Hand-over note after the visit to the sprayer maker

They build crop sprayers and sell them through farm dealers. They want a battery multirotor drone that sprays field and orchard crops, for contractors who fly all day from a van. About 200 a year, at a middle price: dealers will compare it on work done per day.

What they need:
- Carries 62 L (62 kg) of spray. Mass with batteries, tank empty: 49 kg.
- Hovers at least 6 minutes with a full tank, drawing no more than 16.6 kW. Dealers stock chargers for 14-cell lithium batteries, 51.8 V.
- Full thrust at least 1.5 times the loaded weight. If one motor stops, it must still land level and under control.
- Sprays at least 14 L/min through the ISO 10625 colour-coded tips that growers already buy.
- Ready to fly, it fits in a circle of 4 m and stands under 1 m high.
- For the van it packs into 1.4 x 1.4 m of floor and 1.9 m of height. One person does this without tools, and also changes the batteries.
- At least 80 mm clear of the ground, for stubble.
- A hard landing counts as 400 kg standing on its feet.
- Filled through a lance 75 mm across.
- Hosed down daily. Works in fertiliser and pesticide mist and in air up to 45 °C.
- It must see obstacles and follow the ground. Dealers must be able to change pumps, electronics and motors.

They have their own machine shop, sheet-metal cell and assembly benches. Within reach are moulders of every kind, foundries, extruders, tube benders, printers, coaters, composite suppliers, board assemblers and harness makers.

---

**What a full tank asks of the rotors**

49 kg and 62 kg make 111 kg. My running parts list comes to about 56 kg instead of 49, so I size for 118 kg, or 1,160 N. The one-motor-out rule decides the number of rotors. Four cannot stay level on three. Six of the size below would, with one dead and its opposite idling, hang on four at about 275 N each, even without the weight of two arms, and that is more than the motor gives. With eight, lift, tilt and yaw balance on the seven left with four at 205 N, one at 170 N and two at 85 N. The motor peaks at 245 N, so I take eight.

Hover power falls as the discs grow, and the 4 m circle stops them growing. Eight propellers of 1,100 mm with a small gap would span 4.06 m. I choose 954 mm on a motor radius of 1,290 mm: neighbours lie 987 mm apart, pass with 33 mm between tips, and span 3.53 m. Propellers of 760 mm would need a quarter more power.

Each propeller is driven directly by an outer-rotor motor; a gearbox would be one more thing to seal against spray. Hover takes 6.5 N m at 2,700 rpm, and the peak is 11 N m at 3,500 rpm. The 15 mm shaft of 420 stainless runs in two sealed 6902 bearings. A rotor moment of 15 N m in forward flight gives 51 MPa at its undercut, and 22 N m at full thrust gives 75 MPa, before the notch is counted. The bell and the base are turned and milled from 6061. The speed controller sits in a milled case under its motor, in the propeller's wash, with its switches against the roof. At the centre of the aircraft it would need three phase leads through every arm instead of two supply leads.

The blades are bought, in glass-filled nylon. They pivot on steel bushes, a wave washer holds them with 90 N, and spin pulls them straight.

**Arms that fold up and stay down**

The arm is 954 mm from hinge to motor. Folded down from a pin 648 mm high, it would strike the ground. Folded sideways, it would leave the aircraft about 2 m wide. So it folds up, to 1.68 m high and 1.24 m square.

The price is that thrust tries to fold it. At the peak that is 245 N x 0.954 m = 234 N m about the pin. I put the pin 18 mm above the arm's axis and close the joint with a union nut, a sleeve on M64 x 2. The sleeve pulls on a collar whose lowest point is 49 mm under the pin, so the pull there is about 4.8 kN. Root, socket and sleeve are turned and milled from 7075. A side latch would be quicker, but would leave play in the arm. A spring catch engages 24 teeth on the sleeve, so it can back off by at most 15°, or 0.08 mm along the thread, until a thumb releases it. With the arm upright, the same sleeve is pushed down over a hook, and the arm cannot fall.

The arm is a bought carbon tube, 50 x 46 mm. At the end of its socket it sees 245 N x 0.852 m / 3,480 mm³ = 60 MPa. Two power leads, a signal lead and an 8 mm hose run inside it, under the pin, with slack for folding.

**Frame, packs, tank and feet**

The arm roots are screwed between two 2 mm plates of 7075, 68 mm apart. Carbon laminate would be lighter. I accept the weight of aluminium for a middle-priced machine, and it counts against me below. Sheet-metal webs lead the weight of tank and packs from the side roots to the end roots, which stand on the landing gear.

Two 22 Ah packs of 51.8 V hold 2.28 kWh. Standing on the deck at 666 mm, a pack 324 mm tall would use up the whole metre of height and carry its weight high. Instead each drops through an ear of the frame, guided by two pointed posts set off centre so that it goes in one way only. A spring latch holds it.

The tank hangs low between the legs. It is rotationally moulded in HDPE with a 3.2 mm wall; 200 a year would not carry a blow mould of this size. Two aluminium channels lie in grooves in its top and hang from the side roots. No fixing pierces the wall: spin-welded bosses take the screws. The filler stands ahead of the frame with a 102 mm mouth. The outlet is a tee, so the hoses leave sideways and 95 mm stays free beneath it.

Each half of the landing gear is one bent loop of 30 x 2.4 mm 6061 tube, and 7075 joiners couple the two. At 400 kg each leg takes 981 N. Past the joiner's end the tube sees 981 N x 238 mm / 1,331 mm³ = 175 MPa. The joiner alone, at the middle, sees 981 N x 292 mm / 1,022 mm³ = 280 MPa.

The canopy is vacuum-formed ASA. Brackets and trays come from sheet, extrusion or nylon printing. The lamp lens and the nozzle stem are drafted for injection moulding.

**Spray and current**

A boom would need its own folding. I hang a twin nozzle under every motor instead, where the wash carries the drops down. Sixteen size 02 tips at 5 bar pass 16 x 0.79 x √(5/3) = 16.3 L/min. Two diaphragm pumps give 8.2 L/min each at that pressure, through a flow meter and a four-way manifold apiece.

Full thrust takes 8 x 90 = 720 A, or 360 A from each pack, so plugs and inlets are rated at 400 A. A potted board between the plates feeds the drives and pumps. I estimate that the bus can sag to about 29 V on cold, flat packs, and full packs give 58.8 V, so the three 12 V converters accept 18 to 75 V. Either of two feeds the flight controller alone. The third feeds the obstacle radars and nose lamps.

**Building and servicing it**

Roots, walls, webs and meters go on the lower plate first, then landing gear and tank, then the upper plate. The board goes in through a 320 mm hatch. Arms follow, then avionics, canopy, mast, blades and packs. Pumps unplug under the belly, the fuses are reached with the canopy off, and each motor, once four screws are out, lifts off and takes its phase plug with it.

**Against the brief**

- 62 L: to be tested by filling the first moulding.
- 49 kg: missed, at about 56 kg. The aluminium plates are part of it, but carbon laminate, at 1.6 against 2.8 g/cm³, would take only 1.2 kg off their 2.8 kg, so they stay. The 7 kg must come out of packs, drives and arms, which make up most of the weight. How much each can give up, with the packs still good for 6 minutes, has to be worked out.
- 16.6 kW: missed by calculation. Hover with a full tank draws about 330 A at 51.8 V, or 17.1 kW. The shafts alone need 6.5 N m x 283 rad/s x 8 = 14.7 kW, and the extra mass hurts here. Shedding the 7 kg brings the draw to 17.1 x (111 / 118)^1.5 = 15.6 kW; the 330 A is an estimate, so this must be measured in hover, also in 45 °C air, which takes about 5% more power than air at 15 °C.
- 6 minutes: to be tested. 2.28 kWh / 17.1 kW is 8.0 minutes to empty, or 6.8 with 15% kept back. The test must end at the landing limit that full thrust sets below, which may keep back more.
- 51.8 V, 14 cells: met.
- Thrust: to be tested, on the packs that the flight controller accepts. The motor's rating gives 1,960 / 1,160 = 1.69. Unloaded, a motor of 100 rpm/V turns at 51.8 x 100 = 5,180 rpm, but at 29 V, on cold, flat packs, at only 2,900. That is short of the 3,500 rpm that 1.69 takes, and of the 3,300 rpm for 1.5. The flight controller reads charge and temperature over the packs' data leads. It must be set to refuse such packs, and to land while full thrust would still leave the bus well above 3,300 / 100 = 33 V; that limit has to be measured, and costs minutes.
- One motor out: 205 N of 245 N by calculation, given that limit. That takes 9.2 N m, over the rated 6.5, so how long the four motors stand the heat is to be tested, as is control in flight.
- 14 L/min through ISO tips: 16.3 on the ratings of tips and pumps, before losses. 14 takes 5 x (14 / 16.3)² = 3.7 bar at the tips, so hoses, meters and valves may lose 1.3 bar; to be measured.
- 4 m circle and 1 m height: met, 3.53 m and 872 mm.
- Van space: met, 1.24 x 1.24 x 1.68 m.
- Folding and pack change by one person without tools: nothing needs a tool; to be tried with gloves on.
- Ground clearance: 95 mm empty. Full, the legs give about 5 mm, so it is met if the tank's floor sags by less than 10 mm; to be measured.
- 400 kg on the feet: to be tested. The bending stresses above are under yield, 276 MPa for the tube and 503 for the joiner. The legs' fore-and-aft splay adds at most 981 N x 131 mm / 2,662 mm³ = 48 MPa of twist, which brings the tube to 194 MPa.
- 75 mm lance: met. The nose pod overhangs the 102 mm mouth and leaves 91 mm of it clear from above.
- Wash-down, chemicals and 45 °C: to be tested. The electronic modules are sealed, and so is every plug while it is mated. A shroud alone would let water in to the packs' power contacts, so a rubber rib closes it; the packs' data plugs and the small plugs inside the arm lamps are sealed types too. Rubber caps, not in the model yet, must close the packs' plugs when the aircraft is washed without packs. The lamp boards' backs lie open to the tube, so the board assembler coats them.
- Obstacle sensing and ground following: four radars fitted; to be tested in flight.
- Service: met for pumps, motors and the power board. A speed controller is bonded in its case, so the two are changed together. So are the flight controller and its tray, which four screws hold.
- Price and work per day: not worked out. Before release I need quotes for 200 a year, and the times to fill, charge and change packs.

Weak spots that stay open: the legs have no damper, and I expect them to take a set in loaded landings above about 1 m/s. They need dampers or stronger tube, unless the buyer can rule such landings out. The three obstacle radars share one supply. Without it the aircraft could fly on and follow the ground, but would not see obstacles, so the flight controller must be set to stop it and let it hover until the pilot takes over, and not to let it take off so. There is no wired stop: the radio cuts the motors, and pulling both pack plugs isolates the aircraft. Those plugs lie inside the ring of blades, so the flight controller must also stop the rotors when the radio link is lost on the ground. Whether the buyer wants a second radar supply, and a stop that works without the radio, is still to be asked.

The loss of the 7 kg, the caps for the packs' plugs and any dampers or stronger tube for the legs are not in the model that follows yet. Its release waits for them, for the buyer's answers, for the quotes and for the tests above, with the measured pack limit and trials of the responses to a lost radar supply or radio.

design.py (build123d, millimetres) builds the pieces and their assembly, and ends with product, the parts list, where each made piece names the folder of its shop programs. Its other words: bodies: what moves as one, the first standing still; joins: how the copies of a body hold; joints: a tree, each at 0 in the pose drawn; stops: copies that meet at the end of a range; couples: gears, screws, belts and cables; cables: drawn only; order: each copy with the way it comes from, and how far; show: about six seconds of the product at work; limbs: a latch, tab or flap that bends as part of its piece; carries: the load of its use; yearly: how many are made in a year; spec: the ratings, loads, sizes and flows of such a product; drives: what moves each axis; tools: tool points with their payload; balances: it walks, flies, swims or balances. Part 1 of 5:

FILE: design.py
"""Eight-rotor crop sprayer with a 62 L tank, upward-folding arms and two side packs. The nose points to -y."""

import functools
import math

from build123d import *


# ---------------------------------------------------------------- layout
ARM_ANGLES = [22.5 + 45 * k for k in range(8)]
ARM_Z, MOTOR_R, TUBE_D, TUBE_WALL = 630, 1290, 50, 2
PARKED = [-2, 3, -14, -6] * 2
HULL_H, PLATE_T = 68, 2
FLOOR_Z = ARM_Z - HULL_H / 2
BELLY_Z = FLOOR_Z - PLATE_T
DECK_Z = ARM_Z + HULL_H / 2 + PLATE_T
CLEAR = {3: 3.4, 4: 4.5, 5: 5.5, 6: 6.6, 8: 8.5, 10: 10.5, 12: 12.5}
PITCH = {3: 0.5, 4: 0.7, 5: 0.8, 6: 1, 8: 1.25, 10: 1.5}
LEAD_IN = 0.5

# ---------------------------------------------------------------- arm fold: x runs outward along the arm
ROOT_R, FLANGE_W, FLANGE_T, FLANGE_ROUND = 300, 74, 6, 12
FLANGE_H = HULL_H + 2 * PLATE_T
BAR_W, BAR_T, BAR_ROUND, UPPER_BAR, LOWER_BAR = 32, 7.5, 3, 65, 80
ROOT_SCREW_R, ROOT_PITCH, ROOT_HOLE = 264, (48, 20), 5.3
ROOT_SCREWS = [(ROOT_SCREW_R + i * ROOT_PITCH[0] / 2, j * ROOT_PITCH[1] / 2) for i in (-1, 1) for j in (-1, 1)]
DOWEL_R, DOWEL, DOWEL_SEAT, DOWEL_HOLE = (246, 292), (4, 8), 4.03, 4.15  # two dowels set each arm's direction
HANGER_R = 228
FOLD_X, PIN_Z, PIN_D, PIN_HOLE, FOLD_RANGE = 36, 18, 8, 8.04, 90  # the pin slides in, so that no knuckle stands under hoop stress
FOLD_R = ROOT_R + FOLD_X
PIN_HEAD, PIN_GROOVE, PIN_L = (11, 1.5), (6, 0.75, 30.2), 32.5  # a groove for an E-clip
KNUCKLE_D, KNUCKLE_R, KNUCKLE_UNDER, KNUCKLE_STOCK = 58, 7.5, 7, 8
TONGUE_W, FORK_GAP, FORK_W, WEB = 14, 14.2, 30, 15
RELIEF = KNUCKLE_D / 2 - PIN_Z  # so deep that the tongue's back stops the arm upright
RELIEF_Z, RELIEF_ROUND = 4, 5
ROOT_BORE, WAY_D, WAY_TOP, WAY_ROUND = 52, 48, 9, 5.5  # the way for leads and hose
LOCK_D, LOCK_PITCH, LOCK_FROM, LOCK_TO, LOCK_RELIEF = 64, 2, 12, 24.5, 61  # M64 x 2 on the root
COLLAR_D, COLLAR_X = 61.7, (29, 33)  # the sleeve's shoulder pulls on the socket's collar
BARREL_D, SOCKET_L, GLUE_GAP = 54, 102, 0.2
TUBE_KEY_X, TUBE_KEY_HOLE, TUBE_KEY_L = 24, 5.1, 6  # two set screws under the sleeve clock the tube and back its bond
SLEEVE_D, SLEEVE_WAIST, SLEEVE_STEP, SLEEVE_L, SLEEVE_X, SLEEVE_GRIP = 68, 66.5, 22, 70, 7, (28, 54)
SLEEVE_MOUTH, SLEEVE_THREAD, SLEEVE_BORE, SLEEVE_TAIL = (LOCK_D + 0.2, 7), 19, COLLAR_D + 0.1, BARREL_D + 0.15
SLEEVE_SHOULDER = FOLD_X + COLLAR_X[1] - SLEEVE_X
SEAL_CORD, SEAL_X, SEAL_W, SEAL_DEPTH = 2, 66, 2.7, 1.8  # a greased ring on the barrel, squeezed 10%, keeps the sleeve where it is put
RATCHET_D, RATCHET_L, RATCHET_TEETH, RATCHET_BACK, RATCHET_GULLET = 70.6, 4, 24, 34.2, 2  # on the sleeve's mouth; the teeth's backs bend the catch 0.2
CATCH_T, CATCH_LEAF, CATCH_END, CATCH_LINK, CATCH_FOOT = 0.8, (7.5, 12.5), 0.2, (26, 33), 7  # a spring pawl under the root's flange
CATCH_TAB, CATCH_KNEE, CATCH_RAMP, CATCH_BEND, CATCH_PRESSED = (10, 11), 14.5, 30, 3.2, 4  # its thumb tab is also the ramp that the sleeve runs up
CATCH_SCREWS, CATCH_HOLE, CATCH_THREAD = [(FLANGE_T / 2, y) for y in (12, 20)], 3.2, 6
HOOK_FROM, HOOK_W, HOOK_T, HOOK_NOSE, HOOK_PLAY = -19, 32, 3, (22, 6), (0.2, 0.4)
SLEEVE_HOOKED = FOLD_X - SLEEVE_X + FLANGE_H / 2 + HOOK_T - PIN_Z  # so far from its seat, the upright sleeve rests on the hook
SLEEVE_TRAVEL = SLEEVE_HOOKED + HOOK_NOSE[1] + 1
STOP_WIRE = 1  # a snap ring, half sunk in the barrel's end, keeps the sleeve on it
STOP_X = SLEEVE_X + SLEEVE_L + SLEEVE_TRAVEL - FOLD_X + STOP_WIRE / 2
STOP_GROOVE = (STOP_X - STOP_WIRE / 2 - 0.1, STOP_X + STOP_WIRE / 2)

# ---------------------------------------------------------------- drive unit: from where the motor's axis meets the arm's
CLAMP_D, CLAMP_FROM, CLAMP_TO, TUBE_END = 56, -58, 50, 37
PAD_Z, PAD_T, PAD_ROUND = 27, 3, 4
LUG_W, LUG_Z, LUG_TO, SLIT, PINCH_Z, PINCH_X = 22, -37, 34, 2, -31.5, (-45, 26)
SLOT_X, SLOT_SIZE, KEY_X, KEY_HOLE, LAMP_SCREW_X, LAMP_HOLE = 24, (24, 5.5), 7.5, 3.2, 44, 3.1
LEAD_X, LEAD_WAY, TUBE_SLOT, HOSE_HOLE = 22, (28, 23, 4.5), (12, 18), 12  # the drive's plug passes the way, and its leads enter the tube's open slot
CASE_FROM, CASE_TO, CASE_W, CASE_H, CASE_ROUND, CASE_WALL, LID_T = -104, 56, 74, 24, 8, 2, 1
CASE_POST, CASE_INNER_ROUND, FIN_GROOVE, FIN_Z = 9, 5.5, (1.5, 0.8), (9, 15)
CASE_Z = PAD_Z + LID_T
MOTOR_SCREWS = [(i * 30, j * 32.5) for i in (-1, 1) for j in (-1, 1)]
LID_SCREWS, LID_THREAD = [(-99, y) for y in (-32, 32)], 7
PHASE_X, PHASE_PLUG, PHASE_PINS, PHASE_PIN, PILOT = -43, (26, 11), (-7.5, 0, 7.5), 5, (27.9, 1.5)
ESC_TOP, ESC_BOARD, ESC_T, ESC_TERMINAL = CASE_H - CASE_WALL, 14, 1.6, 8
ESC_PEGS, ESC_SCREWS = ([(x, y) for y in (-20, 20)] for x in (-50, -57))  # either side of the phase sockets: pegs place the controller, and screws take the plug's push
ESC_POST, ESC_PEG, ESC_PEG_EDGE, ESC_THREAD = 7, (3, 3.1), 0.4, 5.5  # peg and hole
ESC_SEAT = ESC_BOARD + ESC_T
BASE_Z = CASE_Z + CASE_H
BASE_D, BASE_T, BASE_FLOOR, BASE_RIM, BASE_SPOKE, BASE_VENTS, BASE_VENT = 120, 8, 1.2, 4, 9, 36, 4.5
TOWER_D, TOWER_H, TOWER_STEP, TOWER_BORE, POCKET_ROUND = 36, 38, (42, 11), 25, 4.5
BEARING_D, BEARING_W, BEARING_RACE, SHAFT_D, LOWER_BEARING = 28, 7, 19.2, 15, 5  # 6902
UPPER_BEARING, BEARING_SEAT, SHAFT_SEAT = TOWER_H - BEARING_W, BEARING_D + 0.01, SHAFT_D + 0.005  # H7 and k5: only the inner rings are pressed
PRELOAD, RACE_SPACER, SHAFT_WAIST, SHAFT_BORE = (27, 21, 1), (18, 15.1), 14.8, (10, 22)  # a wave washer under the upper outer ring
STATOR_D, STATOR_YOKE, STATOR_STACK, STATOR_TEETH, COIL_OVER, MAGNETS = 116, 78, 16, 36, 4, 42
BELL_Z, BELL_D, BELL_H, BELL_EDGE, BELL_BOSS = 61, 130, 39, 1, (46, 1)
RING_D, RING_H, RING_SEAT, BELL_BORE, BELL_DEPTH, BELL_SKIN, BELL_RIB, BELL_RIBS = 127, 20, 23, 125.6, 31, 1.3, 3, 6
BELL_VENTS, VENT_Z, VENT_H, VENT_CUTTER, VENT_R = 12, 29, 4, 16, 69
SHAFT_NECK, SHAFT_HEAD, SHAFT_END, CLIP_GROOVE = 18, (22, 2), 2.5, (14.3, 1.1)
SHAFT_PRESS, PRESS_LEAD = 0.07, 15  # z7 in H7 stays tight in the hot bell, and the lead-in's slope doesn't shave its bore
UNDERCUT_R, UNDERCUT_DEPTH, UNDERCUT_L, RACE_EDGE = 0.8, 0.3, 2.5, 0.3  # DIN 509 E at the shoulder; the bearing's corner clears it
HUB_Z = BELL_Z + BELL_H + BELL_BOSS[1]
HUB_CIRCLE, HUB_T, HUB_D, HUB_END, CAP_W, CAP_T = 31, 6, 44, 32, 26, 5
PIVOT_X, BUSH_D, BUSH_BORE, BOSS_T, WASHER_T, WAVE_GAP = 40, 10, 6.1, 14, 2, 1.5
WASHER_D, WAVE_STRIP, CAP_SLOT = 20, 0.5, (44, 12)  # the wave washer is 2.3 high when free, and 1 from solid as fitted
BUSH_L = BOSS_T + 2 * WASHER_T + WAVE_GAP  # the screw clamps the cap on the bush; only the wave washer presses on the blade
PROP_D, BLADE_BOSS = 954, 30
BLADE_ROWS = [  # along the blade, chord, pitch angle, thickness, height of the leading edge
    (8, 22, 0, 9, 0), (32, 24, 6, 8, 1.5), (70, 50, 15, 7.5, 5), (130, 76, 16.5, 7, 8.5), (200, 70, 14, 5.5, 9),
    (300, 54, 11, 4, 9.3), (400, 34, 8, 2.6, 9.6), (PROP_D / 2 - PIVOT_X, 16, 6, 1.6, 9.7)]
BLADE_SWING, BLADE_STOPS = 90, (155, 145)  # folded for transport, and until its leading or trailing edge meets its mate
LENS_BARREL, LENS_SPIGOT, LENS_EYE, LENS_ROOM, LENS_WALL = (52, 49, 19), (49.8, 49.4, 12), (32, 30, 27), (45.4, 44.2), 2.4
LENS_TAB, LENS_RIB, LENS_FLUTE, DRAFT, GATE_LAND = (26, 32.5, 13), (1.6, 19.5), (14, 1.2, 6), 1.5, 2
LAMP_BOARD_D, LAMP_BOARD_T, LAMP_SOCKET_AT, LAMP_SOCKET, LAMP_PLUG = 44.6, 1.6, (-12, 10), (9, 8, 8), (6.4, 5, 2, 13)
STEM_CUP, STEM_UPPER, STEM_LOWER, STEM_WALL = (44, 39.5, 18), (26.5, 24.5, 68), (19.8, 19, 91), 2.5
STEM_SCREWS, STEM_BOSS = [(15, 6.5), (-15, -6.5)], 7.5
NOZZLE_THREAD, NOZZLE_FORK, NOZZLE_SPLAY, BRANCH, CAP_AT, VALVE_Z = (14, 1.5, 21), -119, 45, (18, 36), 24, -54
NOZZLE_NUT, TIP_FLATS, BAYONET = (19, 5), 9, (3, 29, 12)  # a lock nut keeps the body's aim; lugs clock each cap, and flats its tip
NOZZLE_SHOULDER = -NOZZLE_NUT[1] - NOZZLE_THREAD[1]  # a whole turn of thread is spare for aiming
NOZZLE_Z = LUG_Z - STEM_LOWER[2]

# ---------------------------------------------------------------- centre frame
PLATE_FLAT, PLATE_CORNER, PLATE_ROUND = 281, ROOT_R - 4, 6
PACK_X, PACK_Z, PACK_SIZE = 463, 404, (208, 130, 324)
FOOT_GUARD, HEAD_GUARD, PACK_PLUG, DATA_PLUG = (22, 4), (30, 11), (25, 71), (-36, 57)
BAY_PLAY, GUARD_PLAY = 4, 5
GUIDE_D, GUIDE_AT, GUIDE_OVER, GUIDE_CONE, GUIDE_PLAY, GUIDE_THREAD = 18, (PACK_SIZE[0] / 2 + 4, 28), 24, (6, 14), 0.6, 12  # off centre, so that a pack goes in one way only
GUIDES = [(x + end, GUIDE_AT[1]) for x in (-PACK_X, PACK_X) for end in (-GUIDE_AT[0], GUIDE_AT[0])]
EAR = [(PLATE_FLAT - 5, 58), (298, 58), (348, 94), (592, 94)]
HOLDER, HOLDER_T, HOLDER_BEND = [(300, 52), (355, 91), (587, 91), (587, 71)], 1.5, 3
LIP_W, LIP_HOLE, RIVET_HOLE = 18, 11, 4.2  # the walls' flanges are riveted to the lower plate and screwed to the upper; the hole also takes an M3 clinch nut
TAB_X, TAB_L, TAB_RELIEF, END_RIVETS, LEAD_NOTCH = (392, 534), 20, (2, 6), (79, 22), (110, 176)
DUCT_Y, DUCT_WALL, DUCT_LIP, DUCT_PLAY, SADDLE_X, SADDLE_W, SADDLE_SCREW, SADDLE_PINCH = 72, 1.5, 6, 0.5, 90, 8, 28.5, 0.3  # a cover parts the pack's leads from its shaft
HOLDER_FACE = HOLDER[2][1] - HOLDER_T / 2
EAR_WINDOW, DECK_WINDOW, END_WINDOW, WINDOW_ROUND = (293, 60, 64), (189, 38, 76), (44, 42), 10  # place and size of the lightening holes
LATCH_THREAD, LATCH_PIN, LATCH_TRAVEL, LATCH_NUT, LATCH_RAMP = (12, 1.5, 22), 8, 9, 6, 45
SHEAR_R, SHEAR_L, SHEAR_FIX, SHEAR_HOLES = 235, 130, 54, (26, 36)  # webs from each side root to the next end root
SPACER_D, SPACER_THREAD = 8, 11
DECK_POSTS = [(i * x, y) for i in (-1, 1) for x, y in ((120, 120), (120, -120), (170, 0), (335, 0), (579, -28))]
TRAY_POSTS = [(i * 20, j * 170) for i in (-1, 1) for j in (-1, 1)]
SPACERS = DECK_POSTS + TRAY_POSTS
HATCH_D, TRAY, TRAY_TONGUE, TRAY_WINDOW = 320, (100, 290, 20), (64, 360), (52, 72, 36)  # the power board passes the hatch
TRAY_TOP = DECK_Z + HOLDER_T
HOSE_R, METER_GROMMET, LEVEL_GROMMET = 190, (95, -125), (-165, 28)  # one lead in each, so that its plug passes
BELLY_SOCKET, BELLY_THREAD, BELLY_FLAT, BELLY_BACK, BELLY_NUT = (150, -112), (16, 1.5, 9), 7.2, 16, (20, 4)  # each pump plugs in from outside
BELLY_PLUG_TURN, BELLY_PLUG_DROP, BELLY_PLUG_END = 60, 32, 20
PORT_NOSE, PORT_KEY, PORT_PLUG, COAX_PLUG = (6, 5), 2.4, (10, 14), (4.5, 12)  # the sealed M8 plug of every sensor lead
BOARD_FLAT, POWER_T, BOARD_LIFT = 96, 3.3, 12
BOARD_Z = BELLY_Z + BOARD_LIFT
BOARD_PEGS, PEG = [(-86, 0), (86, 0), (0, 86), (-61, -61), (61, -61)], (3.2, 2.8, 7)  # hole, peg and pad
POT_WALL, POT_GAP, POT_UNDER, POT_OVER, POT_RIM, POT_EAR = 1.2, 1.5, 3.5, 3, 1.5, (12, 3)  # the board is potted in a tray
BOARD_SCREWS = [(i * 80, j * 80) for i in (-1, 1) for j in (-1, 1)]
SOCKET_R, SOCKET_SIZE, SOCKET_POLE, SOCKET_PIN, PLUG_END, PLUG_H = 82, (14, 26, 12), 5.5, 4.3, 19, 11
INLET_X, INLET_POLES, INLET_END, INLET_PIN, PACK_LEAD, DATA_LEAD = 30, (14, 28), 42, 3.8, 12.5, 5
INLET_PINS = [[(side * x, 5.5 * (k - 1.5)) for x in (6.5, 12) for k in range(4)] for side in (-1, 1)]  # eight for each pole
HEADER_H = 14
CONVERTERS, CONVERTER_SIZE = {"A": (0, -28), "B": (0, 28), "C": (42, 48)}, (40.6, 25.4, 10.4)  # one standard 1.6 x 1 inch case for each 12 V rail
FUSES = {"converter": (60, -22, 180), "pump": (59, -52, 135)}  # place and angle of each holder, beside the avionics tray
FUSE_SIZE, FUSE_HOLDER, FUSE_FLOOR, FUSE_THREAD, FUSE_HEAD, FUSE_POLE, FUSE_PIN, FUSE_WIRE = (6.3, 32), (13, 40), 5, (10, 1, 7), 7, 4, 1.6, 1.3
HEADERS = {"flight 1": (0, -62), "flight 2": (0, 62), "pump 1": (44, -42), "pump 2": (-44, 42), "meter 1": (21, -56), "meter 2": (-21, 56), "nose": (-24, -54), "radar supply": (14, 49)}
METER_AT, METER_SCREW, METER_H, MANIFOLD_AT, MANIFOLD_SCREW, OUTLET_PITCH, PIPE_Z = (25, -32), 14, 30, (-62, -32), 26, 17, 577
BRACKET_Y, BRACKET_W, BRACKET_H, BRACKET_WEB, BRACKET_FOOT = 277, 124, 66, 2.5, (20, 6)
BRACKET_SCREWS, POD_SCREWS = [(-45, 11), (45, 11)], [(-20, -9), (20, 9)]
POD_SIZE, POD_ROUND, POD_CHIN, POD_LAMP_X, POD_LAMP, CAMERA, PRINT_PLAY, PILOT_HOLE = (114, 44, 18), 18, (60, 3), 39, (22, 17, 15), (19, 12, 14), 0.4, 2.3
RADAR_SIZE, RADAR_Y, RADAR_SCREW, DOME_Y, RECEIVER_Y, MODULE_SCREW = (76, 28, 18), -266, 28, 105, -105, 20
FLIGHT_SIZE, DAMPER_T, PORT_PITCH, PORT_H = (90, 60, 26), 6, (30, 18), 11
MAST_Y, MAST_D, MAST_BORE, HEIGHT, DISC, DISC_PLUG = -222, 10, 6, 872, (82, 13), (-9, 24)
DISC_SEAT, MAST_FLAT, MAST_SEAT, MAST_KEY, MAST_KEY_HOLE = 10, 4, 24, 8, 4.1  # a flat clocks the compass on the mast, and a cross screw the mast in its foot
FOOT_D, FOOT_H, FOOT_WAIST, FOOT_SCREW, FOOT_THREAD = 20, 60, (15, 14, 42), 5.5, 8
MAST_Z = DECK_Z + FOOT_H - MAST_SEAT
MAST_L = HEIGHT - DISC[1] + DISC_SEAT - MAST_Z
WHIP_X, WHIP_H = 229, 101

# ---------------------------------------------------------------- canopy: z from the skirt's lower edge
SKIRT_Z, CANOPY_WALL, CANOPY_DRAFT, CANOPY_ROUND = 592, 1.5, 3, 4
CANOPY_FLAT, CANOPY_CORNER = 290, ROOT_R - 0.5
SHOULDER, ROOF_SLOPE, CROWN = 107, 28.5, 178
ROOF = [(300, 95), (203, SHOULDER), (104, 171)]
GROOVE_W, GROOVE_END, GROOVE_DRAFT, GROOVE_ROUND, WELL_W, WELL_Z = 62, 193, 3, 2, 54, 118
ROOT_NOTCH, SIDE_NOTCH, END_NOTCH, NOTCH_ROUND, NOTCH_Z = (58, 277, 8.5), 121, (118, 63), 10, 77
HEAD_HOLE, MAST_HOLE, MAST_HOLE_Y, WHIP_HOLE = 12, 36, MAST_Y + 5, 14  # the canopy lifts off over the mast's foot and the antenna's plug

# ---------------------------------------------------------------- landing gear
LEG_D, LEG_WALL, LEG_BEND, LEG_TOP, LEG_TRACK, CROSSBAR_Z = 30, 2.4, 60, 204, 393, 576
SKID_END = 375  # the legs splay fore and aft, so that it stands with half its arms unfolded
JOINER_L, JOINER_D, JOINER_WALL, JOINER_SCREW = 310, 25, 3, 50
GEAR_CLAMP, GEAR_RING, GEAR_EAR, GEAR_SLIT, GEAR_ROUND = (20, 64), 36, -6, 2, 4.5
GEAR_SCREW = math.hypot(*ROOT_PITCH) / 2

# ---------------------------------------------------------------- tank: z from the sump's floor
TANK_Z, TANK_H, TANK_WALL, TANK_WAIST, TANK_DRAFT = 155, 366, 3.2, 311, 3.5
TANK_X, TANK_Y, TANK_FACET = 295, 225, (92, 70)
TANK_ROUND = {"corner": 62, "top": 52, "funnel": 24, "edge": 12, "filler": 8, "ledge": 7, "root": 3, "groove": 7}
SUMP_X, SUMP_Y, END_SLOPE, SIDE_SLOPE = 120, 74, 52, 38
FILL_Y, FILLER_W, FILLER_TOP, FILLER_CHIN, FILLER_ROOT = -335, 144, 349, 277, 202
NECK_D, NECK_PITCH, FILL_NECK, DRAIN_NECK = 120, 3, 378, -20
NECK_HOLE, NECK_BORE, NECK_SPIGOT, NECK_LAND, NECK_BEVEL = 108, 102, 3, (109, 112), 3  # the gasket seals on the narrow land
LEDGE_X, LEDGE_Y, LEDGE_Z = 276, 60, 60
RIB_W, RIB_DEPTH, RIB_DRAFT = 34, 24, 5  # two grooves cross the top and run into the side walls
BOSS_FLANGE, BOSS_CONE, BOSS_TAPER, BOSS_ROUND, CORNER_FILL = (27, 3), (21, 10), 10, 2.5, 0.8  # a bearer's spin-weld boss: 800 mm2 of weld bear 200 N
PUMP_BOSS = (22, 6)  # spin-welded on the slope, under each rubber foot
BIG_INSERT, SMALL_INSERT = (14, 9, 11, 1.5), (9, 6.5, 5, 1)  # collars, shank, length and collars' height
BEARER_Z = TANK_Z + TANK_H - RIB_DEPTH + BOSS_FLANGE[1]
BEARER_BOLTS, BEARER_SLOT = (-264, -150, 150, 264), (16, 8)  # the outer bosses lie at the side walls; the slots take the moulding's 1%
BEARER_W, BEARER_H, BEARER_T, BEARER_PIN, BEARER_ROUND = 23, 38, 1.5, 29, 8  # an extruded channel
BEARER_EDGE = [(278, 8), (256, 12), (221, BEARER_H), (200, BEARER_H), (172, 20)]  # its flanges, from one end inward
HANGER_AF, HANGER_WAIST, HANGER_EYE, HANGER_THREAD = 19, (14, 19, 9), 9, 17
HANGER_Z = BEARER_Z + BEARER_PIN - HANGER_EYE
HANGER_L = BELLY_Z - HANGER_Z
CLIP_AT, CLIP_W, CLIP_WALL, MAIN_HOSE = (19, 548), 10, 1.5, 12  # the pressure hose's place beside a hanger
PUMP_X, PUMP_Z, PUMP_FEET, PUMP_FOOT, PUMP_AXIS, PUMP_PORT = -17, 69, (41, 24), 14, 38, (43, 52)
CAP_D, CAP_TOP, CAP_RELIEF, CAP_FLUTES, CAP_FLUTE = 136, 4.4, (121, 7), 12, (40, 2.5)
FILL_CAP_H, DRAIN_CAP_H, GASKET, GASKET_T, GASKET_FITTED = 32, 23, (CAP_RELIEF[0], NECK_BORE), 4, 2.8  # closed-cell FKM sponge, which a hand squeezes
VENT_HOLE, VENT_SKIRT, AIR_HOLE, AIR_CIRCLE = 5, 24, 3, 15  # six holes let 16 L/min of air in under the valve's skirt
OUTLET_THREAD, LEVEL_Y, OUTLET_DROP, SEAL_T, SEAL_FITTED = (20, 1.5), 35, 24, 1.5, 1.2

BOTTOM = (Align.CENTER, Align.CENTER, Align.MIN)
TOP = (Align.CENTER, Align.CENTER, Align.MAX)


def sin(angle):
    return math.sin(math.radians(angle))


def cos(angle):
    return math.cos(math.radians(angle))


def tan(angle):
    return math.tan(math.radians(angle))


def turned(point, angle):
    """A point of the plan, turned about the centre."""
    x, y, *rest = point
    return (x * cos(angle) - y * sin(angle), x * sin(angle) + y * cos(angle), *rest)


def spin(profile, axis=Axis.Z, mode=Mode.ADD):
    """Revolves a profile of (radius, place along the axis)."""
    with BuildSketch(Plane.XZ) as section:
        Polygon(*(profile if axis == Axis.Z else [(a, r) for r, a in profile]), align=None)
    revolve(section.sketch, axis, mode=mode)


def rounds(points, d, start, end, plane=Plane.XY, mode=Mode.ADD):
    """Cylinders at points of a plane, from start to end along its normal."""
    with Locations(*[plane.location * Pos(u, v, min(start, end)) for u, v in points]):
        Cylinder(d / 2, abs(end - start), align=BOTTOM, mode=mode)


def holes(points, d, start, end, plane=Plane.XY):
    rounds(points, d, start, end, plane, Mode.SUBTRACT)


def block(xs, ys, zs, mode=Mode.ADD):
    with Locations([(sum(xs) / 2, sum(ys) / 2, sum(zs) / 2)]):
        Box(*(abs(b - a) for a, b in (xs, ys, zs)), mode=mode)


def tapped(d, depth, mouth, way):
    """The profile of a blind tapped hole, drilled three pitches past its thread."""
    core, deep = (d - PITCH[d]) / 2, depth + 3 * PITCH[d]
    return [(r, mouth + way * z) for r, z in ((0, 0), (d / 2, 0), (d / 2, depth), (core, depth), (core, deep), (0, deep + core / tan(59)))]


def tapped_room(d, depth):
    """A blind tapped hole that runs up from z = 0."""
    with BuildPart() as room:
        spin(tapped(d, depth, 0, 1))
    return room.part


def both(half):
    return (-half, half)


CENTRE = [(0, 0)]
SIDE_ARMS = (0, 3, 4, 7)
HANGERS = [turned((HANGER_R, 0), ARM_ANGLES[k]) for k in SIDE_ARMS]
HANGER_X, HANGER_Y = HANGERS[0]
TANK_BOLTS = [(x, y) for y in both(HANGER_Y) for x in BEARER_BOLTS]
GEAR_X, GEAR_Y = turned((ROOT_SCREW_R, 0), ARM_ANGLES[1])
HUB_SCREWS = [turned((HUB_CIRCLE / 2, 0), 45 + 90 * k) for k in range(4)]
PIVOTS = [(PIVOT_X, 0), (-PIVOT_X, 0)]
SLOPE = Pos(PUMP_X, -SUMP_Y - PUMP_Z / tan(END_SLOPE), PUMP_Z) * Rot(180 - END_SLOPE, 0, 0)  # the front pump's seat on the tank
PUMP_SCREWS = [(i * PUMP_FEET[0], j * PUMP_FEET[1]) for i in (-1, 1) for j in (-1, 1)]
LOOP_CORNERS = [(0, -GEAR_Y, 0), (LEG_TOP, -GEAR_Y, 0), (LEG_TRACK, -SKID_END, LEG_D / 2 - CROSSBAR_Z)]
LOOP_CORNERS += [(x, -y, z) for x, y, z in LOOP_CORNERS[::-1]]


# ================================================================ canopy and tank
@functools.cache
def trough(length, width, depth, wall):
    """A round-ended groove with drafted sides and a rounded floor, a wall larger all round."""
    with BuildPart() as hollow:
        with BuildSketch():
            SlotCenterToCenter(length, width + 2 * wall)
        extrude(amount=depth, taper=-GROOVE_DRAFT)
        fillet(hollow.edges().group_by(Axis.Z)[0], GROOVE_ROUND + wall)
    return hollow.part


@functools.cache
def canopy_core():
    """An octagon under a faceted roof, with a groove over each arm root; it lies a wall and a corner radius under the skin."""
    under, wall, lean = -12, CANOPY_WALL + CANOPY_ROUND, tan(CANOPY_DRAFT)
    with BuildPart() as hood:
        with BuildSketch(Plane.XY.offset(under)):
            RegularPolygon(CANOPY_FLAT - under * lean - wall, 8, major_radius=False, rotation=22.5)
            RegularPolygon(CANOPY_CORNER - under * lean - wall, 8, major_radius=False, mode=Mode.INTERSECT)
        extrude(amount=CROWN + 30, taper=CANOPY_DRAFT)
        with BuildSketch(Plane.XZ):
            with BuildLine():
                right = [(ROOF[0][0], 2 * under), *ROOF]
                left = [(-x, z) for x, z in right]
                Polyline(*left[::-1], *right)
                ThreePointArc(right[-1], (0, CROWN), left[-1])
            make_face()
            offset(amount=-wall, kind=Kind.INTERSECTION)
        extrude(amount=MOTOR_R, both=True, mode=Mode.INTERSECT)
        for angle in (45, 90, 135, 225, 270, 315):
            up = Vector(turned((sin(ROOF_SLOPE), 0, cos(ROOF_SLOPE)), angle))
            eaves = Vector(turned((CANOPY_FLAT - SHOULDER * lean, 0, SHOULDER), angle))
            split(bisect_by=Plane(eaves - up * wall, z_dir=up), keep=Keep.BOTTOM)
        add([Rot(0, 0, a) * Pos(GROOVE_END + 65, 0, DECK_Z - SKIRT_Z - CANOPY_ROUND) * trough(130, GROOVE_W, CROWN / 1.6, wall) for a in ARM_ANGLES], mode=Mode.SUBTRACT)
        add(Pos(0, MAST_Y - 50, WELL_Z - wall) * Rot(0, 0, 90) * trough(100, WELL_W, CROWN - WELL_Z, wall), mode=Mode.SUBTRACT)
    return hood.part


@functools.cache
def canopy_form(wall=0):
    """The forming tool, or with a wall the sheet's outer face."""
    with BuildPart() as form:
        add(canopy_core())
        offset(amount=CANOPY_ROUND + wall, kind=Kind.ARC)
    return form.part


def make_canopy():
    with BuildPart() as canopy:
        add(canopy_form(CANOPY_WALL))
        add(canopy_form(), mode=Mode.SUBTRACT)
        split(bisect_by=Plane.XY)
        with BuildSketch() as notches:  # for the arm roots
            with PolarLocations(ROOT_NOTCH[1] + 25, 8, ARM_ANGLES[0]):
                RectangleRounded(50, ROOT_NOTCH[0], ROOT_NOTCH[2])
            with Locations((CANOPY_FLAT, 0), (-CANOPY_FLAT, 0)):  # for the battery ears
                Rectangle(30, SIDE_NOTCH)
        extrude(notches.sketch, NOTCH_Z, mode=Mode.SUBTRACT)
        with BuildSketch(Plane.XZ.offset(CANOPY_FLAT), Plane.XZ.offset(-CANOPY_FLAT)):  # for the nose pod and the rear radar
            RectangleRounded(END_NOTCH[0], 2 * END_NOTCH[1], NOTCH_ROUND)
        extrude(amount=15, both=True, mode=Mode.SUBTRACT)
        for points, d, z in canopy_holes():
            holes(points, d, z - 3, z + 5)
    return canopy.part


def canopy_holes():
    """Places, diameter and height of each set of holes."""
    floor = DECK_Z - SKIRT_Z
    return [
        ([turned((ROOT_SCREW_R, 0), a) for a in ARM_ANGLES], CLEAR[4], floor),
        ([turned(p, a) for a in ARM_ANGLES for p in ROOT_SCREWS[:2]], HEAD_HOLE, floor),
        ([(0, MAST_HOLE_Y)], MAST_HOLE, WELL_Z - CANOPY_WALL),
        ([(x, 0) for x in both(WHIP_X)], WHIP_HOLE, SHOULDER - 5),
    ]


def dimple(inset):
    """The tapered seat of a bearer's boss, or with inset the wall under it; z = 0 on the groove's floor."""
    mouth = BOSS_CONE[0] / 2 + inset / cos(BOSS_TAPER)
    with BuildPart() as seat:
        with BuildSketch():
            Circle(mouth)
        extrude(amount=-BOSS_CONE[1] - inset, taper=BOSS_TAPER)
        fillet(seat.edges().sort_by(Axis.Z)[0], BOSS_ROUND + inset)
        if inset:  # the melt fills the corner between seat and floor
            r = mouth - inset * tan(BOSS_TAPER)
            spin([(0, 1), (r + CORNER_FILL, 1), (r + CORNER_FILL, -inset), (r - 1, -inset - 2 * CORNER_FILL - 1), (0, -inset - 2 * CORNER_FILL - 1)])
    return seat.part


@functools.cache
def tank_body(inset):
    """The tank's outside, or with inset the room within it."""
    radius = {name: r - inset for name, r in TANK_ROUND.items()}
    with BuildPart() as funnel:
        for z in (inset, TANK_H + 10):
            with BuildSketch(Plane.XY.offset(z)):
                Rectangle(2 * (SUMP_X + z / tan(SIDE_SLOPE) - inset / sin(SIDE_SLOPE)), 2 * (SUMP_Y + z / tan(END_SLOPE) - inset / sin(END_SLOPE)))
        loft(ruled=True)
        fillet(funnel.edges().group_by(Axis.Z)[1], radius["funnel"])
        fillet(funnel.edges().group_by(Axis.Z)[0], radius["edge"])
    with BuildPart() as filler:
        nose, fall = FILL_Y - FILLER_W / 2, (FILLER_CHIN - FILLER_ROOT) / (FILLER_W / 2 - FILL_Y - TANK_Y)
        with BuildSketch(Plane.YZ):
            Polygon((nose, FILLER_TOP), (nose, FILLER_CHIN), (40 - TANK_Y, FILLER_ROOT - 40 * fall), (-120, FILLER_ROOT), (-120, FILLER_TOP), align=None)
            if inset:
                offset(amount=-inset, kind=Kind.INTERSECTION)
        extrude(amount=FILLER_W / 2 - inset, both=True)
        fillet(filler.edges(), radius["filler"])
    with BuildPart() as ledges:
        block(both(LEDGE_X - inset), both(LEDGE_Y - inset), (LEDGE_Z + inset, FILLER_ROOT))
        fillet(ledges.edges(), radius["ledge"])
    with BuildPart() as tank:
        with BuildSketch(Plane.XY.offset(TANK_H - inset)):
            corner = [(TANK_X, TANK_Y - TANK_FACET[1]), (TANK_X - TANK_FACET[0], TANK_Y)]
            half = corner + [(-x, y) for x, y in corner[::-1]]
            Polygon(*half, *[(-x, -y) for x, y in half], align=None)
            offset(amount=(TANK_H - inset - TANK_WAIST) * tan(TANK_DRAFT) - inset, kind=Kind.INTERSECTION)
        extrude(amount=-TANK_H - 10, taper=TANK_DRAFT)
        fillet(tank.edges().group_by(Axis.Z)[1], radius["corner"])
        fillet(tank.edges().group_by(Axis.Z)[-1], radius["top"])
        add(funnel.part, mode=Mode.INTERSECT)
        fillet(tank.edges(Select.NEW), radius["edge"])
        for part in (filler.part, ledges.part):
            add(part)
            fillet(tank.edges(Select.NEW), TANK_ROUND["root"] + inset)
        with BuildPart(mode=Mode.PRIVATE) as grooves:
            with BuildSketch(Plane.YZ):
                with Locations([(y, TANK_H - RIB_DEPTH) for y in both(HANGER_Y)]):
                    Trapezoid(RIB_W + 6 * RIB_DEPTH * tan(RIB_DRAFT), 3 * RIB_DEPTH, 90 + RIB_DRAFT, align=(Align.CENTER, Align.MIN))
                if inset:
                    offset(amount=inset, kind=Kind.INTERSECTION)
            extrude(amount=TANK_X + 10, both=True)
            fillet(grooves.edges().filter_by(Axis.X).group_by(Axis.Z)[0], TANK_ROUND["root"] + inset)
        add(grooves.part, mode=Mode.SUBTRACT)
        fillet(tank.edges(Select.NEW), radius["groove"])
        add([Pos(x, y, TANK_H - RIB_DEPTH) * dimple(inset) for x, y in TANK_BOLTS], mode=Mode.SUBTRACT)
    return tank.part


def make_tank():
    with BuildPart() as tank:
        add(tank_body(0))
        add(tank_body(TANK_WALL), mode=Mode.SUBTRACT)
        holes([(0, FILL_Y)], NECK_HOLE, FILLER_TOP - 2 * TANK_WALL, FILLER_TOP)
        holes(CENTRE, NECK_HOLE, 0, 2 * TANK_WALL)
    return tank.part


FILL_NECK_H, DRAIN_NECK_H = FILL_NECK - FILLER_TOP, -DRAIN_NECK


def neck_profile(height):
    spigot = (NECK_HOLE - GLUE_GAP) / 2
    return [(NECK_LAND[1] / 2, height), (NECK_D / 2, height - NECK_BEVEL), (NECK_D / 2, 0), (spigot, 0), (spigot, -NECK_SPIGOT)]


def neck_mouth(height):
    return [(NECK_LAND[0] / 2, height), (NECK_BORE / 2, height - NECK_BEVEL)]


def tank_neck(height):
    """A threaded collar, spin-welded over an opening; z = 0 on the tank's face."""
    with BuildPart() as neck:
        spin([*neck_mouth(height)[::-1], *neck_profile(height), (NECK_BORE / 2, -NECK_SPIGOT)])
    return neck.part


def make_fill_neck():
    return tank_neck(FILL_NECK_H)


def make_drain_neck():
    return tank_neck(DRAIN_NECK_H)


def cap_room(height):
    """A cap's bore, from its mouth down to the gasket's seat."""
    relief = CAP_TOP + CAP_RELIEF[1]
    return [(NECK_D / 2, height), (NECK_D / 2, relief), (CAP_RELIEF[0] / 2, relief), (CAP_RELIEF[0] / 2, CAP_TOP), (0, CAP_TOP)]


def tank_cap(height, openings):
    with BuildPart() as cap:
        spin([(0, 0), (CAP_D / 2 - 1, 0), (CAP_D / 2, 1), (CAP_D / 2, height), *cap_room(height)])
        with PolarLocations(CAP_D / 2 + CAP_FLUTE[0] / 2 - CAP_FLUTE[1], CAP_FLUTES):
            Cylinder(CAP_FLUTE[0] / 2, height, align=BOTTOM, mode=Mode.SUBTRACT)
        for point, d in openings:
            holes([point], d, 0, CAP_TOP)
    return cap.part


FILL_OPENINGS = [((0, 0), VENT_HOLE), *[(turned((AIR_CIRCLE / 2, 0), 60 * k), AIR_HOLE) for k in range(6)]]
DRAIN_OPENINGS = [((0, 0), OUTLET_THREAD[0] + 0.5), ((0, LEVEL_Y), CLEAR[10])]


def make_fill_cap():
    return tank_cap(FILL_CAP_H, FILL_OPENINGS)


def make_drain_cap():
    return tank_cap(DRAIN_CAP_H, DRAIN_OPENINGS)


@functools.cache
def make_cap_gasket():
    with BuildPart() as gasket:
        rounds(CENTRE, GASKET[0], 0, GASKET_T)
        holes(CENTRE, GASKET[1], 0, GASKET_T)
    return gasket.part


def bearer_side():
    """A flange, tall at the two hangers."""
    end = BEARER_EDGE[0][0]
    with BuildSketch() as side:
        Polygon((end, 0), *BEARER_EDGE, *[(-x, z) for x, z in BEARER_EDGE[::-1]], (-end, 0), align=None)
        fillet(side.vertices().filter_by(lambda v: abs(v.X) < end), BEARER_ROUND)
    return side.sketch


@functools.cache
def make_tank_bearer():  # it lies in a groove of the tank's top
    """A channel that takes the tank's weight at the side walls and brings it in to two hangers."""
    with BuildPart() as bearer:
        with BuildSketch(Plane.XZ):
            add(bearer_side())
        extrude(amount=BEARER_W / 2, both=True)
        block(both(TANK_X), both(BEARER_W / 2 - BEARER_T), (BEARER_T, BEARER_H), Mode.SUBTRACT)
        with BuildSketch():
            with Locations([(x, 0) for x in BEARER_BOLTS]):
                SlotOverall(*BEARER_SLOT)
        extrude(amount=BEARER_T, mode=Mode.SUBTRACT)
        holes([(x, BEARER_PIN) for x in both(HANGER_X)], CLEAR[6], *both(BEARER_W), Plane.XZ)
    return bearer.part


HANGER_NECK = [(HANGER_AF, HANGER_WAIST[1] - (HANGER_AF - HANGER_WAIST[0] / 2) / 2), (HANGER_WAIST[0] / 2, HANGER_WAIST[1]),
               (HANGER_WAIST[0] / 2, HANGER_L - HANGER_WAIST[2]), (HANGER_AF, HANGER_L - HANGER_WAIST[2] + (HANGER_AF - HANGER_WAIST[0] / 2) / 2)]


@functools.cache
def make_tank_hanger():
    """Screwed up under a side root; a cross bolt pins its eye between a bearer's flanges."""
    with BuildPart() as hanger:
        with BuildSketch():
            RegularPolygon(HANGER_AF / 2, 6, major_radius=False)
        extrude(amount=HANGER_L)
        spin(HANGER_NECK, mode=Mode.SUBTRACT)
        spin(tapped(8, HANGER_THREAD, HANGER_L, -1), mode=Mode.SUBTRACT)
        holes([(0, HANGER_EYE)], CLEAR[6], *both(HANGER_AF), Plane.XZ)
    return hanger.part


# ================================================================ arm fold
def way_section():
    """The opening under the hinge pin, across the arm."""
    with BuildSketch() as way:
        Circle(WAY_D / 2)
        with Locations((0, WAY_TOP + WAY_D / 2)):
            Rectangle(WAY_D, WAY_D, mode=Mode.SUBTRACT)
        fillet(way.vertices().group_by(Axis.Y)[-1], WAY_ROUND)
    return way.sketch


def knuckle_arc():
    """A knuckle's rounded tip about the pin: its start on the underside, its nose, and the slope that runs on to the top."""
    start = (math.sqrt(KNUCKLE_R**2 - KNUCKLE_UNDER**2), -KNUCKLE_UNDER)
    return start, (KNUCKLE_R, 0), (KNUCKLE_R * cos(45), KNUCKLE_R * sin(45)), (-0.5, KNUCKLE_R / cos(45) + 0.5)


def knuckle(face, way, bands, cuts):
    """Shapes the hinge end that looks along way from x = face: knuckles in the bands, and reliefs for the other half in the cuts."""
    end = Plane.YZ.offset(face)
    with BuildSketch(end) as waste:
        Circle(KNUCKLE_D / 2 + 1)
        for a, b in bands:
            with Locations(((a + b) / 2, PIN_Z - KNUCKLE_UNDER + 15)):
                Rectangle(b - a, 30, mode=Mode.SUBTRACT)
    extrude(waste.sketch, way * KNUCKLE_STOCK, dir=(1, 0, 0), mode=Mode.SUBTRACT)
    with BuildSketch(end) as reliefs:
        for a, b in cuts:
            with Locations(((a + b) / 2, RELIEF_Z + 20)):
                RectangleRounded(b - a, 40, RELIEF_ROUND)
    extrude(reliefs.sketch, -way * RELIEF, dir=(1, 0, 0), mode=Mode.SUBTRACT)
    with BuildSketch(end) as opening:
        add(way_section())
    extrude(opening.sketch, -way * WEB, dir=(1, 0, 0), mode=Mode.SUBTRACT)
    start, nose, slope, top = [(face + way * u, PIN_Z + v) for u, v in knuckle_arc()]
    with BuildSketch(Plane.XZ) as corners:
        with BuildLine():
            ThreePointArc(start, nose, slope)
            Polyline(slope, top, (face + way * 12, top[1]), (face + way * 12, start[1]), start)
        make_face()
    extrude(corners.sketch, KNUCKLE_D / 2, both=True, mode=Mode.SUBTRACT)
    holes([(face, PIN_Z)], PIN_HOLE, *both(KNUCKLE_D / 2), Plane.XZ)


def groove(d, start, end, axis=Axis.Z):
    spin([(d / 2, start), (d, start), (d, end), (d / 2, end)], axis, Mode.SUBTRACT)


FORK_BANDS = [(FORK_GAP / 2, FORK_W / 2), (-FORK_W / 2, -FORK_GAP / 2)]
FORK_CUTS = [both(FORK_GAP / 2), (FORK_W / 2, KNUCKLE_D), (-KNUCKLE_D, -FORK_W / 2)]
TONGUE_BANDS = [both(TONGUE_W / 2)]
TONGUE_CUTS = [(TONGUE_W / 2, KNUCKLE_D), (-KNUCKLE_D, -TONGUE_W / 2)]
ROOT_SPIGOT = [(KNUCKLE_D / 2, FOLD_X + KNUCKLE_STOCK), (KNUCKLE_D / 2, LOCK_TO), (LOCK_D / 2 - 1.5, LOCK_TO), (LOCK_D / 2, LOCK_TO - 1.5), (LOCK_D / 2, FLANGE_T)]
BAR_DOWELS = [(r - ROOT_R, 0) for r in DOWEL_R]
BAR_SCREWS = [(r - ROOT_R, t) for r, t in ROOT_SCREWS]


def flange_outline():
    """Its lower edge is level with the lower bar, and seats the sleeve's catch."""
    with BuildSketch() as outline:
        with Locations((0, PLATE_T / 2)):
            RectangleRounded(FLANGE_W, FLANGE_H - PLATE_T, FLANGE_ROUND)
    return outline.sketch


@functools.cache
def make_root_fitting():
    """A flange with two bars that lie between the plates, the sleeve's thread, and the hinge's fork."""
    with BuildPart() as root:
        with BuildSketch(Plane.YZ):
            add(flange_outline())
        extrude(amount=FLANGE_T)
        spin([(0, FOLD_X + KNUCKLE_STOCK), *ROOT_SPIGOT, (0, FLANGE_T)], Axis.X)
        groove(LOCK_RELIEF, FLANGE_T, LOCK_FROM, Axis.X)
        for side, length in ((1, UPPER_BAR), (-1, LOWER_BAR)):
            with BuildSketch(Plane.YZ):
                with Locations((0, side * (HULL_H - BAR_T) / 2)):
                    RectangleRounded(BAR_W, BAR_T, BAR_ROUND)
            extrude(amount=-length)
        holes(CENTRE, ROOT_BORE, 0, FOLD_X - WEB, Plane.YZ)
        knuckle(FOLD_X, 1, FORK_BANDS, FORK_CUTS)
        holes(BAR_SCREWS, 5, *both(HULL_H / 2))
        holes([(ROOT_SCREW_R - ROOT_R, 0)], 4, 0, HULL_H / 2)  # for the canopy
        holes([(HANGER_R - ROOT_R, 0)], CLEAR[8], -HULL_H / 2, 0)  # for a tank hanger
        holes(BAR_DOWELS, DOWEL_SEAT, -HULL_H / 2, 0)
        add([Pos(x, y, -HULL_H / 2) * tapped_room(3, CATCH_THREAD) for x, y in CATCH_SCREWS], mode=Mode.SUBTRACT)
    return root.part

SOCKET_OUTSIDE = [(BARREL_D / 2 - 1, SOCKET_L), (BARREL_D / 2, SOCKET_L - 2), (BARREL_D / 2, COLLAR_X[1]), (COLLAR_D / 2 - LEAD_IN, COLLAR_X[1]), (COLLAR_D / 2, COLLAR_X[1] - LEAD_IN),
                  (COLLAR_D / 2, COLLAR_X[0]), (KNUCKLE_D / 2, COLLAR_X[0]), (KNUCKLE_D / 2, -KNUCKLE_STOCK)]
SOCKET_BORE = [((TUBE_D + GLUE_GAP) / 2 + LEAD_IN, SOCKET_L), ((TUBE_D + GLUE_GAP) / 2, SOCKET_L - LEAD_IN), ((TUBE_D + GLUE_GAP) / 2, WEB)]


@functools.cache
def make_arm_socket():
    """The hinge's tongue, the collar that the sleeve pulls on, and the barrel that is bonded on the tube."""
    with BuildPart() as socket:
        spin([*SOCKET_OUTSIDE, (0, -KNUCKLE_STOCK), (0, WEB), *SOCKET_BORE[::-1]], Axis.X)
        groove(BARREL_D - STOP_WIRE, *STOP_GROOVE, Axis.X)
        knuckle(0, -1, TONGUE_BANDS, TONGUE_CUTS)
        holes([(TUBE_KEY_X, 0)], 5, *both(KNUCKLE_D / 2), Plane.XZ)
    return socket.part


SLEEVE_RIM = [(RATCHET_D / 2 - LEAD_IN, 0), (RATCHET_D / 2, LEAD_IN), (RATCHET_D / 2, RATCHET_L), (SLEEVE_D / 2, RATCHET_L)]
SLEEVE_OUTSIDE = [(SLEEVE_D / 2, SLEEVE_STEP), (SLEEVE_WAIST / 2, SLEEVE_STEP + 2), (SLEEVE_WAIST / 2, SLEEVE_L - 3), (SLEEVE_WAIST / 2 - 3, SLEEVE_L)]
SLEEVE_ENTRY = [(SLEEVE_MOUTH[0] / 2 + LEAD_IN, 0), (SLEEVE_MOUTH[0] / 2, LEAD_IN), (SLEEVE_MOUTH[0] / 2, SLEEVE_MOUTH[1])]
SLEEVE_SEAT = [(SLEEVE_BORE / 2, SLEEVE_SHOULDER), (SLEEVE_TAIL / 2 + LEAD_IN, SLEEVE_SHOULDER), (SLEEVE_TAIL / 2, SLEEVE_SHOULDER + LEAD_IN), (SLEEVE_TAIL / 2, SLEEVE_L)]
SEAL_GROOVE = (SEAL_X - SEAL_W / 2, SEAL_X + SEAL_W / 2)


def ratchet_gap():
    """What is milled from the rim at the catch: each tooth has a flat back, and a square flank that faces the way of undoing."""
    with BuildSketch() as gap:
        with Locations((0, -RATCHET_BACK)):
            Rectangle(RATCHET_BACK / 3, 2 * RATCHET_GULLET, align=(Align.MIN, Align.MAX))
            with Locations((RATCHET_GULLET / 2, 0)):
                Circle(RATCHET_GULLET / 2)
    return gap.sketch


@functools.cache
def make_lock_sleeve():
    """A knurled union nut: screwed on the root, it draws the hinge's two faces together, and the catch stands in its ratchet."""
    with BuildPart() as sleeve:
        spin([*SLEEVE_RIM, *SLEEVE_OUTSIDE, *SLEEVE_SEAT[::-1], (SLEEVE_BORE / 2, SLEEVE_THREAD), (LOCK_D / 2, SLEEVE_THREAD), (LOCK_D / 2, SLEEVE_MOUTH[1]), *SLEEVE_ENTRY[::-1]], Axis.X)
        holes(CENTRE, BARREL_D + 2 * SEAL_DEPTH, *SEAL_GROOVE, Plane.YZ)
        with BuildSketch(Plane.YZ):
            with PolarLocations(0, RATCHET_TEETH):
                add(ratchet_gap())
        extrude(amount=RATCHET_L, mode=Mode.SUBTRACT)
    return sleeve.part


def catch_outline():
    """A hairpin: the foot that is screwed to the flange, and the leaf beside it."""
    inner, outer = CATCH_LEAF
    with BuildSketch() as outline:
        Polygon((0, CATCH_FOOT), (FLANGE_T, CATCH_FOOT), (FLANGE_T, CATCH_LINK[0]), (inner, CATCH_LINK[0]), (inner, CATCH_END), (outer, CATCH_END), (outer, CATCH_LINK[1]), (0, CATCH_LINK[1]), align=None)
        fillet(outline.vertices().filter_by(lambda v: v.Y in (CATCH_FOOT, CATCH_LINK[1])), 2)
        with Locations(((FLANGE_T + inner) / 2, CATCH_LINK[0])):
            Circle((inner - FLANGE_T) / 2, mode=Mode.SUBTRACT)
        with Locations(CATCH_SCREWS):
            Circle(CATCH_HOLE / 2, mode=Mode.SUBTRACT)
    return outline.sketch


@functools.cache
def make_sleeve_catch():  # under each root
    """Clicks over the ratchet in the sleeve's last two turns, and blocks it from turning back until a thumb holds the tab down; z = 0 under the flange."""
    wide, long = CATCH_TAB
    mid = -CATCH_T / 2
    with BuildPart() as catch:
        extrude(catch_outline(), CATCH_T, dir=(0, 0, -1))
        with BuildSketch(Plane.XZ.offset(-CATCH_END)):
            with BuildLine():
                FilletPolyline((CATCH_LEAF[0], mid), (CATCH_KNEE, mid), (CATCH_KNEE + long * cos(CATCH_RAMP), mid - long * sin(CATCH_RAMP)), radius=CATCH_BEND - mid)
            trace(line_width=CATCH_T)
        extrude(amount=wide, dir=(0, 1, 0))
    return catch.part


UPRIGHT = (FOLD_X + PIN_Z, 0)  # the folded arm's axis
HOOK_SCREWS = BAR_SCREWS[2:]


def hook_outline(nose=False):
    """The hook's base, or its curved nose alone."""
    half = [(HOOK_FROM, HOOK_W / 2), (HOOK_FROM + 14, HOOK_W / 2), (FOLD_X / 2, HOOK_NOSE[0] / 2), (FOLD_X, HOOK_NOSE[0] / 2)]
    with BuildSketch() as outline:
        Polygon(*[(x, -y) for x, y in half], *half[::-1], align=None)
        fillet(outline.vertices().group_by(Axis.X)[0], 4)
        with Locations(UPRIGHT):
            if nose:
                Circle(SLEEVE_MOUTH[0] / 2 - HOOK_PLAY[0], mode=Mode.INTERSECT)
            Circle(KNUCKLE_D / 2 + HOOK_PLAY[1], mode=Mode.SUBTRACT)
    return outline.sketch


@functools.cache
def make_fold_hook():  # on each root, in the canopy's groove
    """With the arm upright, the sleeve is pushed down over its nose, and the arm cannot fall; z = 0 on the deck."""
    with BuildPart() as hook:
        extrude(hook_outline(), HOOK_T)
        extrude(hook_outline(nose=True), HOOK_T + HOOK_NOSE[1])
        holes(HOOK_SCREWS, ROOT_HOLE, 0, HOOK_T)
    return hook.part


@functools.cache
def make_arm_tube():
    """Bought cut, slotted and drilled in one jig; x = 0 under the motor's axis."""
    with BuildPart() as tube:
        rounds(CENTRE, TUBE_D, FOLD_R + WEB - MOTOR_R, TUBE_END, Plane.YZ)
        holes(CENTRE, TUBE_D - 2 * TUBE_WALL, FOLD_R + WEB - MOTOR_R, TUBE_END, Plane.YZ)
        with BuildSketch():
            with Locations((TUBE_END, 0)):
                RectangleRounded(2 * (TUBE_END - TUBE_SLOT[0]), TUBE_SLOT[1], 4)
        extrude(amount=TUBE_D, mode=Mode.SUBTRACT)
        holes([(FOLD_R + TUBE_KEY_X - MOTOR_R, 0)], TUBE_KEY_HOLE, *both(TUBE_D), Plane.XZ)
        holes(CENTRE, HOSE_HOLE, -TUBE_D, 0)
        holes([(x, 0) for x in both(KEY_X)], KEY_HOLE, *both(TUBE_D), Plane.XZ)
    return tube.part


# ================================================================ drive unit
def clamp_section():
    """The extruded profile: a ring with a pad for the controller case and two pinch lugs."""
    with BuildSketch() as section:
        Circle(CLAMP_D / 2)
        with Locations((0, PAD_Z + 5)):
            Rectangle(CASE_W, 10, mode=Mode.SUBTRACT)
        with Locations((0, PAD_Z - PAD_T / 2)):
            Rectangle(CASE_W, PAD_T)
        with Locations((0, LUG_Z / 2)):
            RectangleRounded(LUG_W, -LUG_Z, 1.5)
        fillet(section.vertices().filter_by(lambda v: abs(v.Y - PAD_Z + PAD_T) < 0.01 and abs(v.X) < CLAMP_D / 2), PAD_ROUND)
        Circle(TUBE_D / 2, mode=Mode.SUBTRACT)
    return section.sketch


def lead_way(inset=0):
    """The opening in clamp and lid for the controller's leads."""
    with BuildSketch() as way:
        with Locations((LEAD_X, 0)):
            RectangleRounded(LEAD_WAY[0] - 2 * inset, LEAD_WAY[1] - 2 * inset, LEAD_WAY[2] - inset)
    return way.sketch


def phase_way(inset=0):
    """The slot in the case's roof and the motor's base for the phase plug."""
    with BuildSketch() as way:
        with Locations((PHASE_X, 0)):
            SlotOverall(PHASE_PLUG[0] - 2 * inset, PHASE_PLUG[1] - 2 * inset, rotation=90)
    return way.sketch


@functools.cache
def make_motor_clamp():
    with BuildPart() as clamp:
        with BuildSketch(Plane.YZ.offset(CLAMP_FROM)):
            add(clamp_section())
        extrude(amount=CLAMP_TO - CLAMP_FROM)
        block((CLAMP_FROM, CLAMP_TO), both(SLIT / 2), (LUG_Z, 0), Mode.SUBTRACT)
        block((LUG_TO, CLAMP_TO), both(LUG_W), (LUG_Z, -CLAMP_D / 2), Mode.SUBTRACT)
        with BuildSketch(Plane.XZ):
            with Locations([(x, 0) for x in both(SLOT_X)]):
                SlotOverall(*SLOT_SIZE, rotation=90)
        extrude(amount=CLAMP_D / 2, both=True, mode=Mode.SUBTRACT)
        holes([(x, 0) for x in (*both(KEY_X), LAMP_SCREW_X)], 3, *both(CLAMP_D / 2), Plane.XZ)
        holes([(x, PINCH_Z) for x in PINCH_X], CLEAR[4], 0, LUG_W / 2, Plane.XZ)
        holes([(x, PINCH_Z) for x in PINCH_X], 4, -LUG_W / 2, 0, Plane.XZ)
        holes(MOTOR_SCREWS, CLEAR[4], PAD_Z - PAD_T, PAD_Z)
        extrude(lead_way(-1), PAD_Z, mode=Mode.SUBTRACT)
        holes(CENTRE, HOSE_HOLE, LUG_Z, 0)
        holes(STEM_SCREWS, 3, LUG_Z, -TUBE_D / 3)
    return clamp.part


CASE_MID, CASE_L = (CASE_FROM + CASE_TO) / 2, CASE_TO - CASE_FROM


def case_outline(inset=0):
    with BuildSketch() as outline:
        with Locations((CASE_MID, 0)):
            RectangleRounded(CASE_L - 2 * inset, CASE_W - 2 * inset, CASE_ROUND - inset)
    return outline.sketch


def case_room():
    """The pocket for the controller, round six screw posts."""
    with BuildSketch() as room:
        add(case_outline(CASE_WALL))
        with Locations([(x, math.copysign(abs(y) + 10, y)) for x, y in MOTOR_SCREWS + LID_SCREWS]):
            SlotCenterToCenter(20, CASE_POST, rotation=90, mode=Mode.SUBTRACT)
        offset(amount=-CASE_INNER_ROUND)
        offset(amount=CASE_INNER_ROUND)
    return room.sketch


def esc_posts():
    """Two posts on the case's roof, each with a peg and a tapped hole."""
    with BuildSketch() as posts:
        for (peg, y), (screw, _) in zip(ESC_PEGS, ESC_SCREWS):
            with Locations(((peg + screw) / 2, y)):
                SlotCenterToCenter(peg - screw, ESC_POST)
    return posts.sketch


@functools.cache
def make_controller_case():
    """Open below; its roof is the motor's seat and the controller's heat sink."""
    with BuildPart() as case:
        extrude(case_outline(), CASE_H)
        for z in FIN_Z:
            with BuildSketch(Plane.XY.offset(z)):
                add(case_outline(-1))
                add(case_outline(FIN_GROOVE[1]), mode=Mode.SUBTRACT)
            extrude(amount=FIN_GROOVE[0], mode=Mode.SUBTRACT)
        rounds(CENTRE, PILOT[0], CASE_H, CASE_H + PILOT[1])
        extrude(case_room(), CASE_H - CASE_WALL, mode=Mode.SUBTRACT)
        with BuildSketch(Plane.XY.offset(ESC_SEAT)):
            add(esc_posts())
        extrude(amount=ESC_TOP - ESC_SEAT)
        rounds(ESC_PEGS, ESC_PEG[0], ESC_BOARD, ESC_SEAT)
        chamfer(case.edges(Select.LAST).group_by(Axis.Z)[0], ESC_PEG_EDGE)
        holes(ESC_SCREWS, 3, ESC_SEAT, ESC_SEAT + ESC_THREAD)
        holes(ESC_SCREWS, 3 - PITCH[3], ESC_SEAT, ESC_SEAT + ESC_THREAD + 3 * PITCH[3])
        holes(MOTOR_SCREWS, CLEAR[4], 0, CASE_H)
        holes(LID_SCREWS, 3, 0, LID_THREAD)
        holes(LID_SCREWS, 3 - PITCH[3], 0, LID_THREAD + 3 * PITCH[3])
        extrude(phase_way(), CASE_H, mode=Mode.SUBTRACT)
    return case.part
